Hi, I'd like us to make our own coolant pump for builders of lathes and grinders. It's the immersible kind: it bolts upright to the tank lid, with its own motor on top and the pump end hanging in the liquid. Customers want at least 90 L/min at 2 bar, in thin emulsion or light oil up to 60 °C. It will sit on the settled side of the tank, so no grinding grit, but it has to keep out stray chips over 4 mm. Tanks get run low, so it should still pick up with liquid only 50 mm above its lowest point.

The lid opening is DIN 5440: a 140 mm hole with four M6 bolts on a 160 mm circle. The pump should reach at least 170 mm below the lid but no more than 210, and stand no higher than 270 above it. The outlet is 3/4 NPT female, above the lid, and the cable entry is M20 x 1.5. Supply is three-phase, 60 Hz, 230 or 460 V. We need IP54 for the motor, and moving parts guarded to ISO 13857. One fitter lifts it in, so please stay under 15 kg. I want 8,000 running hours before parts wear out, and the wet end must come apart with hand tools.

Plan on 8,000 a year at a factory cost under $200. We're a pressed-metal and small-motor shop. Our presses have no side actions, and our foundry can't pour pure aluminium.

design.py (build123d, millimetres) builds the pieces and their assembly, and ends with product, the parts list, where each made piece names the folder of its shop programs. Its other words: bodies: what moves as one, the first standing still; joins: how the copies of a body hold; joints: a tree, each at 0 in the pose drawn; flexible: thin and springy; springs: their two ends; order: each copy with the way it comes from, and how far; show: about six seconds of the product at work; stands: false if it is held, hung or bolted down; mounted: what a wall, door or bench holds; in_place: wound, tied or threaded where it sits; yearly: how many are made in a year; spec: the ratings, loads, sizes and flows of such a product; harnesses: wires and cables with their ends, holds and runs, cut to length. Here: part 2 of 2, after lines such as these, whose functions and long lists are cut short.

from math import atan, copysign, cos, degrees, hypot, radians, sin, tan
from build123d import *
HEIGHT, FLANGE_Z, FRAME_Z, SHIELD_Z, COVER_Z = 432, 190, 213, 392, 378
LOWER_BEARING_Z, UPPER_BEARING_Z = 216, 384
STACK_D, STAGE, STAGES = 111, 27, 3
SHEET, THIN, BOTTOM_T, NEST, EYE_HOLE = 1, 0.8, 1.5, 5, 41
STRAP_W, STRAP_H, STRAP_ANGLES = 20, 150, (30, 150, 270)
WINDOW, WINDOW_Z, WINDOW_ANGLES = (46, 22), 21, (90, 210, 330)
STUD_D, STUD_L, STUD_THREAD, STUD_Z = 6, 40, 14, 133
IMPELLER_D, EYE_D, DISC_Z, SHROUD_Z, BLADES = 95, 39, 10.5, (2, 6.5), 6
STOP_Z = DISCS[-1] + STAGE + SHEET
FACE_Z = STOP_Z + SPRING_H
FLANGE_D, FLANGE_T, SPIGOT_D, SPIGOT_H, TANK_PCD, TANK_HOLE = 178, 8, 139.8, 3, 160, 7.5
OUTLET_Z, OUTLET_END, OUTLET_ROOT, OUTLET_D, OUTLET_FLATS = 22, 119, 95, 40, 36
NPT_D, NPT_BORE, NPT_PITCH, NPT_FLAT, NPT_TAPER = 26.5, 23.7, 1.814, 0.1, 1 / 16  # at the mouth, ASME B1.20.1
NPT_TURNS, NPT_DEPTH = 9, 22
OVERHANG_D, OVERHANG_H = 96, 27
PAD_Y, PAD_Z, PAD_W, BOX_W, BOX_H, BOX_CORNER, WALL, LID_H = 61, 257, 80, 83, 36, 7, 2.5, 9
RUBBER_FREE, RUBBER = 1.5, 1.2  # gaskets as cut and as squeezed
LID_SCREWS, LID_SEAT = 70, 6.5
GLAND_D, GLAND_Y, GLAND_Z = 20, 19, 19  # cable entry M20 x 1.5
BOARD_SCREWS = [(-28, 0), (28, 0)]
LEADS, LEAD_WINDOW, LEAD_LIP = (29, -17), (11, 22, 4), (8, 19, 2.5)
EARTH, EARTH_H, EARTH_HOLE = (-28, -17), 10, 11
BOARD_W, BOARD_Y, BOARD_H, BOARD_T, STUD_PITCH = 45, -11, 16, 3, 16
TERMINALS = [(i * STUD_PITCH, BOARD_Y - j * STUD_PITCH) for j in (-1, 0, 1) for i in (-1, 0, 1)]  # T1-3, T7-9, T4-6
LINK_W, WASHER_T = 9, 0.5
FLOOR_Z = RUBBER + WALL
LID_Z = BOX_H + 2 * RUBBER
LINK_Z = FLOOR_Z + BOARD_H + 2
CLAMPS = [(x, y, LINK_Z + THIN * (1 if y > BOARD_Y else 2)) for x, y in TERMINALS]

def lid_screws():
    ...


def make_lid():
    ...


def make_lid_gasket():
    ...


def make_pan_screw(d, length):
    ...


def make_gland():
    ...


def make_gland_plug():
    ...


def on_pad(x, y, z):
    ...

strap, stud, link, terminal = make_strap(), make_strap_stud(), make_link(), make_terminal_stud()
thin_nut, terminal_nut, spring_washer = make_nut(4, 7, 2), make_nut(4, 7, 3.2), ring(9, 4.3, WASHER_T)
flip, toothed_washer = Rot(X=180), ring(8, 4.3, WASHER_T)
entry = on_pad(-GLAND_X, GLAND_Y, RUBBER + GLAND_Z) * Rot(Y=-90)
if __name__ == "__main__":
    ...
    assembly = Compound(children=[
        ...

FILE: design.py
        *[on_pad(x, y, FLOOR_Z + BOARD_T) * make_pan_screw(4, 14) for x, y in BOARD_SCREWS],  # Board screw
        *[on_pad(x, y, FLOOR_Z + BOARD_H - BOARD_T) * flip * terminal for x, y in TERMINALS],  # Terminal stud
        *[on_pad(x, y, FLOOR_Z + BOARD_H) * thin_nut for x, y in TERMINALS],  # Stud nut
        *[on_pad(x, y + STUD_PITCH / 2, LINK_Z + z) * link for z in (0, THIN) for x, y in TERMINALS[6:]],  # Link
        *[on_pad(x, y, z) * spring_washer for x, y, z in CLAMPS],  # Terminal washer
        *[on_pad(x, y, z + WASHER_T) * terminal_nut for x, y, z in CLAMPS],  # Terminal nut
        on_pad(*EARTH, EARTH_H) * toothed_washer,  # Earth washer-1
        on_pad(*EARTH, EARTH_H + WASHER_T) * make_pan_screw(4, 8),  # Earth screw-1
        entry * make_gland(),  # Cable gland-1
        entry * Pos(Z=22) * make_gland_plug(),  # Gland plug-1
        on_pad(0, 0, LID_Z - RUBBER) * make_lid_gasket(),  # Lid gasket-1
        on_pad(0, 0, LID_Z) * make_lid(),  # Lid-1
        *[on_pad(0, 0, LID_Z + LID_SEAT) * corner * toothed_washer for corner in lid_screws()],  # Lid washer
        *[on_pad(0, 0, LID_Z + LID_SEAT + WASHER_T) * corner * make_pan_screw(4, 16) for corner in lid_screws()],  # Lid screw
    ])


def made(name, material, finish, **more):
    return {name: {"folder": name.lower().replace(" ", "_"), "material": material, "finish": finish, **more}}


def copies(name, count, first=1):
    return [f"{name}-{k}" for k in range(first, first + count)]


def of_stage(name, n):
    return copies(name, BLADES, BLADES * (n - 1) + 1)


def put(what, way, travel):
    return {"put": [what] if isinstance(what, str) else what, "from": list(way), "travel": travel}


def group(name, first, *steps):
    return {"group": name, "steps": [{"put": [first]}, *steps]}


def radial(angle, length=1):
    return [length * cos(radians(angle)), length * sin(radians(angle)), 0]


def pad_point(x, y, z):
    return list(on_pad(x, y, z).position)


def chamber_set(n):
    neck = [put(f"Neck ring-{n}", ABOVE, 40), put(f"Retainer-{n}", ABOVE, 40)] if n <= STAGES else []
    vanes = [put(f"@vanes {n - 1}", BELOW, 20)] if n > 1 else []
    bush = [put("Guide bush-1", ABOVE, 45)] if n == 2 else []
    return group(f"chamber {n}", CHAMBERS[n - 1], *vanes, *neck, *bush)


def motor_lead(k):
    """One of the nine winding leads: through the window, then over the board or up beside it to its own stud."""
    (x, y, z), (row, column), net = CLAMPS[k], divmod(k, 3), f"T{(1, 2, 3, 7, 8, 9, 4, 5, 6)[k]}"
    x0, y0 = LEADS[0] + (0, -2, 2)[column], LEADS[1] + 5 * (1 - row)
    start = [x0, -((OVERHANG_D / 2) ** 2 - x0 ** 2) ** 0.5, PAD_Z + y0]
    lane, high = y + STUD_PITCH / 2, LINK_Z + 12 - 3 * column
    over = [(x0, y0, BOARD_H), (x0 - 3, lane, high), (x + STUD_PITCH, lane, high)]
    beside = [(x0, y0, FLOOR_Z + 4), (x0 + 3, lane + 3, BOARD_H)]
    way = [pad_point(*point) for point in [(x0, y0, 0), *(over if column < 2 else beside)]]
    return {"name": f"Lead {net}", "after": "Link-6",
            "ends": {"coil": {"on": "Winding-1", "by": "lead", "at": start, "out": FRONT},
                     "stud": {"on": f"Terminal stud-{k + 1}", "by": "ring M4", "out": [0.8, 0, 0.6], "row": FRONT,
                              "at": pad_point(x, y, z if row else LINK_Z)}},
            "runs": [{"via": ["coil", (108, 84, 72, 98, 75, 64, 94, 70, 56)[k], *way, "stud"], "dressed": True}],
            "wires": [[net, "coil.1", "stud.1", f"AWG20 PTFE {('black', 'brown', 'grey')[column]}", 1.8]]}


ABOVE, BELOW, FRONT, BACK, LEFT, RIGHT = (0, 0, 1), (0, 0, -1), (0, -1, 0), (0, 1, 0), (-1, 0, 0), (1, 0, 0)
S304, S316, A380, BRIGHT, BLACK = "stainless steel 304", "stainless steel 316", "aluminium A380", "stainless steel", "#232428 paint"
EACH = range(1, STAGES + 1)
CHAMBERS = ["Bottom chamber-1", *copies("Chamber", STAGES)]

product = {
    "name": "Vertical immersible coolant pump",
    "yearly": 8000,
    "pieces": {
        **made("Pump head", "cast iron", "#333234 paint",
               threads=[{"male": False, "d": NPT_D, "pitch": NPT_PITCH, "from": [0, OUTLET_END, OUTLET_Z],
                         "to": [0, OUTLET_END - NPT_TURNS * NPT_PITCH, OUTLET_Z]}]),
        **{k: v for name in ("Chamber", "Bottom chamber", "Retainer", "Return vane", "Vane plate", "Bearing hub",
                             "Suction chamber", "Spacer", "Short spacer", "Priming hub", "Priming flight", "Seal driver",
                             "Seal spring") for k, v in made(name, S304, BRIGHT).items()},
        **{k: v for name in ("Side screen", "Strainer", "Impeller disc", "Impeller shroud", "Impeller blade")
           for k, v in made(name, S316, BRIGHT).items()},
        **made("Strap", S304, BRIGHT),  # bright flat bar 20 x 4
        **made("Strap stud", S304, BRIGHT,
               threads=[{"male": True, "d": STUD_D, "pitch": 1, "from": [0, 0, STUD_L - STUD_THREAD], "to": [0, 0, STUD_L]}]),
        **made("Neck ring", "PTFE", "white plastic"),
        **made("Guide bush", "bronze CuSn12", "bronze"),
        **made("Bearing ring", "sintered stainless steel", BRIGHT),
        **made("Shaft", "stainless steel 420", BRIGHT),
        **made("Thrower", "rubber NBR", "black rubber"),
        **made("Rotor core", "electrical steel M400-50A", "steel"),
        **made("Rotor cage", "aluminium A356", "aluminium"),
        **made("Stator core", "electrical steel M400-50A", "steel"),
        **made("Winding", "copper winding", "copper"),
        **made("Frame", A380, BLACK),
        **made("End shield", A380, BLACK),
        **made("Fan", "PP", "black plastic"),
        **made("Fan cover", "steel DC01", "#333234 paint"),
        **made("Terminal box", A380, "#333234 paint"),
        **made("Lid", A380, "#333234 paint"),
        **made("Box gasket", "rubber NBR", "black rubber"),
        **made("Lid gasket", "rubber NBR", "black rubber"),
        **made("Terminal board", "BMC", "#d8d2c0 plastic"),
        **made("Link", "brass C260", "brass"),
        "Strainer screw": {"bought": "ISO7045 M4x6", "material": S304, "finish": BRIGHT},
        "Strap washer": {"bought": "ISO7089 M6", "material": S304, "finish": BRIGHT},
        "Strap nut": {"bought": "ISO4032 M6", "material": S316, "finish": BRIGHT},  # 2.2 N m with thread locker: 1.8 kN each
        "Shaft washer": {"bought": "ISO7089 M8", "material": S304, "finish": BRIGHT},
        "Shaft nut": {"bought": "ISO7040 M8", "material": S316, "finish": BRIGHT},  # tightened to 3 kN
        "Seal ring": {"bought": "rotating face of mechanical seal DIN 24960, 16 mm", "material": "ceramic SiC", "finish": "dark grey plastic", "grams": 9},
        "Seal seat": {"bought": "seat of mechanical seal DIN 24960, 16 mm", "material": "ceramic SiC", "finish": "dark grey plastic", "grams": 7},
        "Shaft O-ring": {"bought": "ORING 15.5x2", "material": "rubber FKM"},
        "Seat O-ring": {"bought": "ORING 23.5x2", "material": "rubber FKM"},
        "Head O-ring": {"bought": "ORING 105x2", "material": "rubber FKM"},
        # Both ball bearings are sealed (2RS, C3) and greased for life
        "Lower bearing inner": {"bought": "BEARING 6203"},
        "Lower bearing outer": {"bought": "BEARING 6203"},
        "Upper bearing inner": {"bought": "BEARING 6202"},
        "Upper bearing outer": {"bought": "BEARING 6202"},
        "Wave washer": {"bought": "bearing preload wave washer 34.4 x 28.4 x 0.4, 2.4 high", "material": "spring steel", "finish": "blackened steel", "grams": 1, "flexible": True},
        "Lip seal": {"bought": "shaft lip seal 14 x 24 x 5", "material": "rubber NBR", "finish": "black rubber", "grams": 3},
        "Fan clip": {"bought": "DIN6799 9"},
        # Strainer, stator, frame, shield and cover screws have a thread-locking patch
        "Stator screw": {"bought": "ISO4026 M4x8"},
        "Frame screw": {"bought": "ISO7045 M5x16"},
        "Shield screw": {"bought": "ISO7045 M4x14"},
        "Cover screw": {"bought": "ISO7045 M4x8"},
        # The earth screw is in the frame; toothed washers cut through the paint and bond box and lid to it.
        **{name: {"bought": "serrated lock washer DIN 6798 A 4.3", "material": "spring steel", "finish": "zinc steel", "grams": 0.2}
           for name in ("Box washer", "Lid washer", "Earth washer")},  # drawn without teeth
        "Box screw": {"bought": "ISO7045 M4x12"},
        "Board screw": {"bought": "ISO7045 M4x14"},
        "Lid screw": {"bought": "ISO7045 M4x16"},
        "Earth screw": {"bought": "ISO7045 M4x8"},
        "Terminal washer": {"bought": "DIN137 M4"},
        "Terminal stud": {"bought": "ISO4017 M4x12", "material": "brass C260", "finish": "brass"},
        "Stud nut": {"bought": "ISO4035 M4", "material": "brass C260", "finish": "brass"},
        "Terminal nut": {"bought": "ISO4032 M4", "material": "brass C260", "finish": "brass"},
        "Cable gland": {"bought": "cable gland M20 x 1.5", "material": "PA6", "finish": "#ece8d8 plastic", "grams": 12,
                        "threads": [{"male": True, "d": GLAND_D, "pitch": 1.5, "from": [0, 0, 0], "to": [0, 0, -8]}]},
        "Gland plug": {"bought": "gland sealing plug 12 mm", "material": "PA6", "finish": "#a01820 plastic", "grams": 2},
    },
    "bodies": {
        "frame": ["Pump head-1"],
        "rotor": ["Shaft-1", "Rotor core-1", "Rotor cage-1", "Lower bearing inner-1", "Upper bearing inner-1", "Fan-1",
                  "Thrower-1", "Seal ring-1", "Shaft O-ring-1", "Seal spring-1", "Seal driver-1", *copies("Spacer", 2),
                  "Short spacer-1", "Bearing ring-1", *copies("Impeller disc", STAGES), *copies("Impeller shroud", STAGES),
                  *copies("Impeller blade", STAGES * BLADES), "Priming hub-1", *copies("Priming flight", 2),
                  "Shaft washer-1", "Shaft nut-1", "Fan clip-1"]},
    "joins": [
        # Laser welds through discs, shrouds, plates and floors into the edges of blades and vanes
        *[[b, f"{side}-{n}", "weld"] for n in EACH for b in of_stage("Impeller blade", n)
          for side in ("Impeller disc", "Impeller shroud")],
        *[[v, side, "weld"] for n in EACH for v in of_stage("Return vane", n)
          for side in (f"Vane plate-{n}", CHAMBERS[n])],
        # Spot welds
        *[[f"Retainer-{n}", CHAMBERS[n - 1], "weld"] for n in EACH],
        *[[s, "Suction chamber-1", "weld"] for s in copies("Side screen", 3)],
        ["Bearing hub-1", "Vane plate-1", "weld"],
        # TIG welds
        *[[f"Strap stud-{n}", f"Strap-{n}", "weld"] for n in (1, 2, 3)],
        *[[f, "Priming hub-1", "weld"] for f in copies("Priming flight", 2)],
        ["Guide bush-1", "Bearing hub-1", "press"],
        ["Rotor cage-1", "Rotor core-1", "overmould"],  # die cast through the slots
        ["Rotor core-1", "Shaft-1", "press"],  # shrunk on hot
        *[[c, "Shaft-1", "press"] for c in ("Lower bearing inner-1", "Upper bearing inner-1", "Fan-1", "Thrower-1")],
        ["Fan clip-1", "Shaft-1", "snap"],
        ["Winding-1", "Stator core-1", "glue"],  # wedged, laced and varnished
        ["Stator core-1", "Frame-1", "press"],  # the frame is shrunk on hot
        ["Lip seal-1", "End shield-1", "press"],
        ["Gland plug-1", "Cable gland-1", "press"]],  # gripped by the gland's rubber ring
    "joints": [{"name": "shaft", "type": "hinge", "on": "frame", "moves": "rotor", "at": [0, 0, LOWER_BEARING_Z], "axis": BELOW}],
    "springs": [{"copy": "Seal spring-1", "from": ["rotor", [0, 0, STOP_Z]], "to": ["rotor", [0, 0, FACE_Z]]}],
    "harnesses": [motor_lead(k) for k in range(len(TERMINALS))],
    "order": [
        *[group(f"impeller {n}", f"Impeller disc-{n}", put(of_stage("Impeller blade", n), BELOW, 15),
                put(f"Impeller shroud-{n}", BELOW, 20)) for n in EACH],
        *[group(f"vanes {n}", f"Vane plate-{n}", *[put("Bearing hub-1", ABOVE, 15)] * (n == 1),
                put(of_stage("Return vane", n), ABOVE, 15)) for n in EACH],
        *[chamber_set(n) for n in range(1, STAGES + 2)],
        group("priming screw", "Priming hub-1", put("Priming flight-1", BACK, 25), put("Priming flight-2", FRONT, 25)),
        group("intake", "Suction chamber-1",
              *[{"put": [f"Side screen-{n}"], "path": [radial(a, -10), [0, 0, 45]]} for n, a in enumerate(WINDOW_ANGLES, 1)],
              put("Strainer-1", BELOW, 10), put(copies("Strainer screw", 3), BELOW, 15)),
        *[group(f"strap {n}", f"Strap-{n}", put(f"Strap stud-{n}", radial(a), 10)) for n, a in enumerate(STRAP_ANGLES, 1)],
        # The cage is cast in the core, whose bore and outside are finished afterwards
        group("cage rotor", "Rotor core-1", put("Rotor cage-1", ABOVE, 110)),
        group("rotor", "Shaft-1", put("@cage rotor", ABOVE, 180),
              put(["Lower bearing inner-1", "Lower bearing outer-1"], BELOW, 225),
              put(["Upper bearing inner-1", "Upper bearing outer-1"], ABOVE, 45), put("Thrower-1", BELOW, 200)),
        group("wound stator", "Stator core-1", {"put": ["Winding-1"], "in_place": "wound"}),
        group("stator", "Frame-1", put("@wound stator", ABOVE, 170), put("Stator screw-1", FRONT, 15)),
        group("shield", "End shield-1", put("Lip seal-1", BELOW, 25)),
        group("seat", "Seal seat-1", put("Seat O-ring-1", ABOVE, 10)),
        group("seal face", "Seal ring-1", put("Shaft O-ring-1", BELOW, 10)),
        group("board", "Terminal board-1", put(copies("Terminal stud", 9), BACK, 25), put(copies("Stud nut", 9), FRONT, 12)),
        {"put": ["Pump head-1"]}, put("@rotor", ABOVE, 230), put("@stator", ABOVE, 215),
        put(copies("Frame screw", 4), ABOVE, 195), put("Wave washer-1", ABOVE, 35), put("@shield", ABOVE, 45),
        put(copies("Shield screw", 4), ABOVE, 25),
        put("@seat", BELOW, 170), put("@seal face", BELOW, 165), put("Seal spring-1", BELOW, 155),
        put("Seal driver-1", BELOW, 160), put("Head O-ring-1", BELOW, 150),
        put("@chamber 4", BELOW, 150), put("Spacer-2", BELOW, 135), put("@impeller 3", BELOW, 110),
        put("@chamber 3", BELOW, 125), put("Spacer-1", BELOW, 110), put("@impeller 2", BELOW, 80),
        put("Short spacer-1", BELOW, 80), put("@chamber 2", BELOW, 95), put("Bearing ring-1", BELOW, 70),
        put("@impeller 1", BELOW, 55), put("@chamber 1", BELOW, 70), put("@priming screw", BELOW, 55),
        put("Shaft washer-1", BELOW, 20), put("Shaft nut-1", BELOW, 20), put("@intake", BELOW, 45),
        # The stack centres itself on the guide bearing before the straps are tightened.
        *[{"put": [f"@strap {n}"], "path": [[0, 0, -22], radial(a, 40)]} for n, a in enumerate(STRAP_ANGLES, 1)],
        *[{"put": [f"{name}-{n}"], "path": [[0, 0, 13], radial(a, 40)]}
          for name in ("Strap washer", "Strap nut") for n, a in enumerate(STRAP_ANGLES, 1)],
        put("Fan-1", ABOVE, 25), {"put": ["Fan clip-1"], "path": [[-13.5, 0, 0], [0, 0, 10]]},
        put("Fan cover-1", ABOVE, 55), put("Cover screw-1", RIGHT, 15), put("Cover screw-2", LEFT, 15),
        put("Box gasket-1", FRONT, 35), put("Terminal box-1", FRONT, 35),
        put(copies("Box washer", 4), FRONT, 40), put(copies("Box screw", 4), FRONT, 50),
        put("@board", FRONT, 40), put(copies("Board screw", 2), FRONT, 50), put(copies("Link", 3), FRONT, 25),
        put(copies("Link", 3, 4), FRONT, 25), put(copies("Terminal washer", 9), FRONT, 25), put(copies("Terminal nut", 9), FRONT, 25),
        put("Earth washer-1", FRONT, 30), put("Earth screw-1", FRONT, 35),
        put("Cable gland-1", LEFT, 40), put("Gland plug-1", LEFT, 20),
        put("Lid gasket-1", FRONT, 10), put("Lid-1", FRONT, 15),
        put(copies("Lid washer", 4), FRONT, 10), put(copies("Lid screw", 4), FRONT, 25)],
    "stands": False, "mounted": ["Pump head-1"],
    "show": [{"move": {"shaft": 2160}, "seconds": 6, "steady": True}],
    # Fuses, contactor and overload relay belong to the machine that it serves.
    "spec": {
        "size": [FLANGE_D, OUTLET_END + PAD_Y + LID_Z + LID_H, HEIGHT], "volts": 460, "watts": 1180, "ip": 54,
        "mates": [["Pump head-1", "3/4 NPT"], ["Pump head-1", f"PCD {TANK_PCD}"], ["Terminal box-1", "M20x1.5"],
                  ["Pump head-1", "housing seat 6203"], ["Shaft-1", "shaft seat 6203"],
                  ["End shield-1", "housing seat 6202"], ["Shaft-1", "shaft seat 6202"]],
        "loads": [{"joint": "shaft", "newton_metres": 2.6}, {"in": CHAMBERS[-1], "bar": 4.3}],
        "flows": [{"of": "water", "bar": 2.5, "in": [20, 0, 12], "out": [0, OUTLET_END - 5, FLANGE_Z + OUTLET_Z]}]},
}
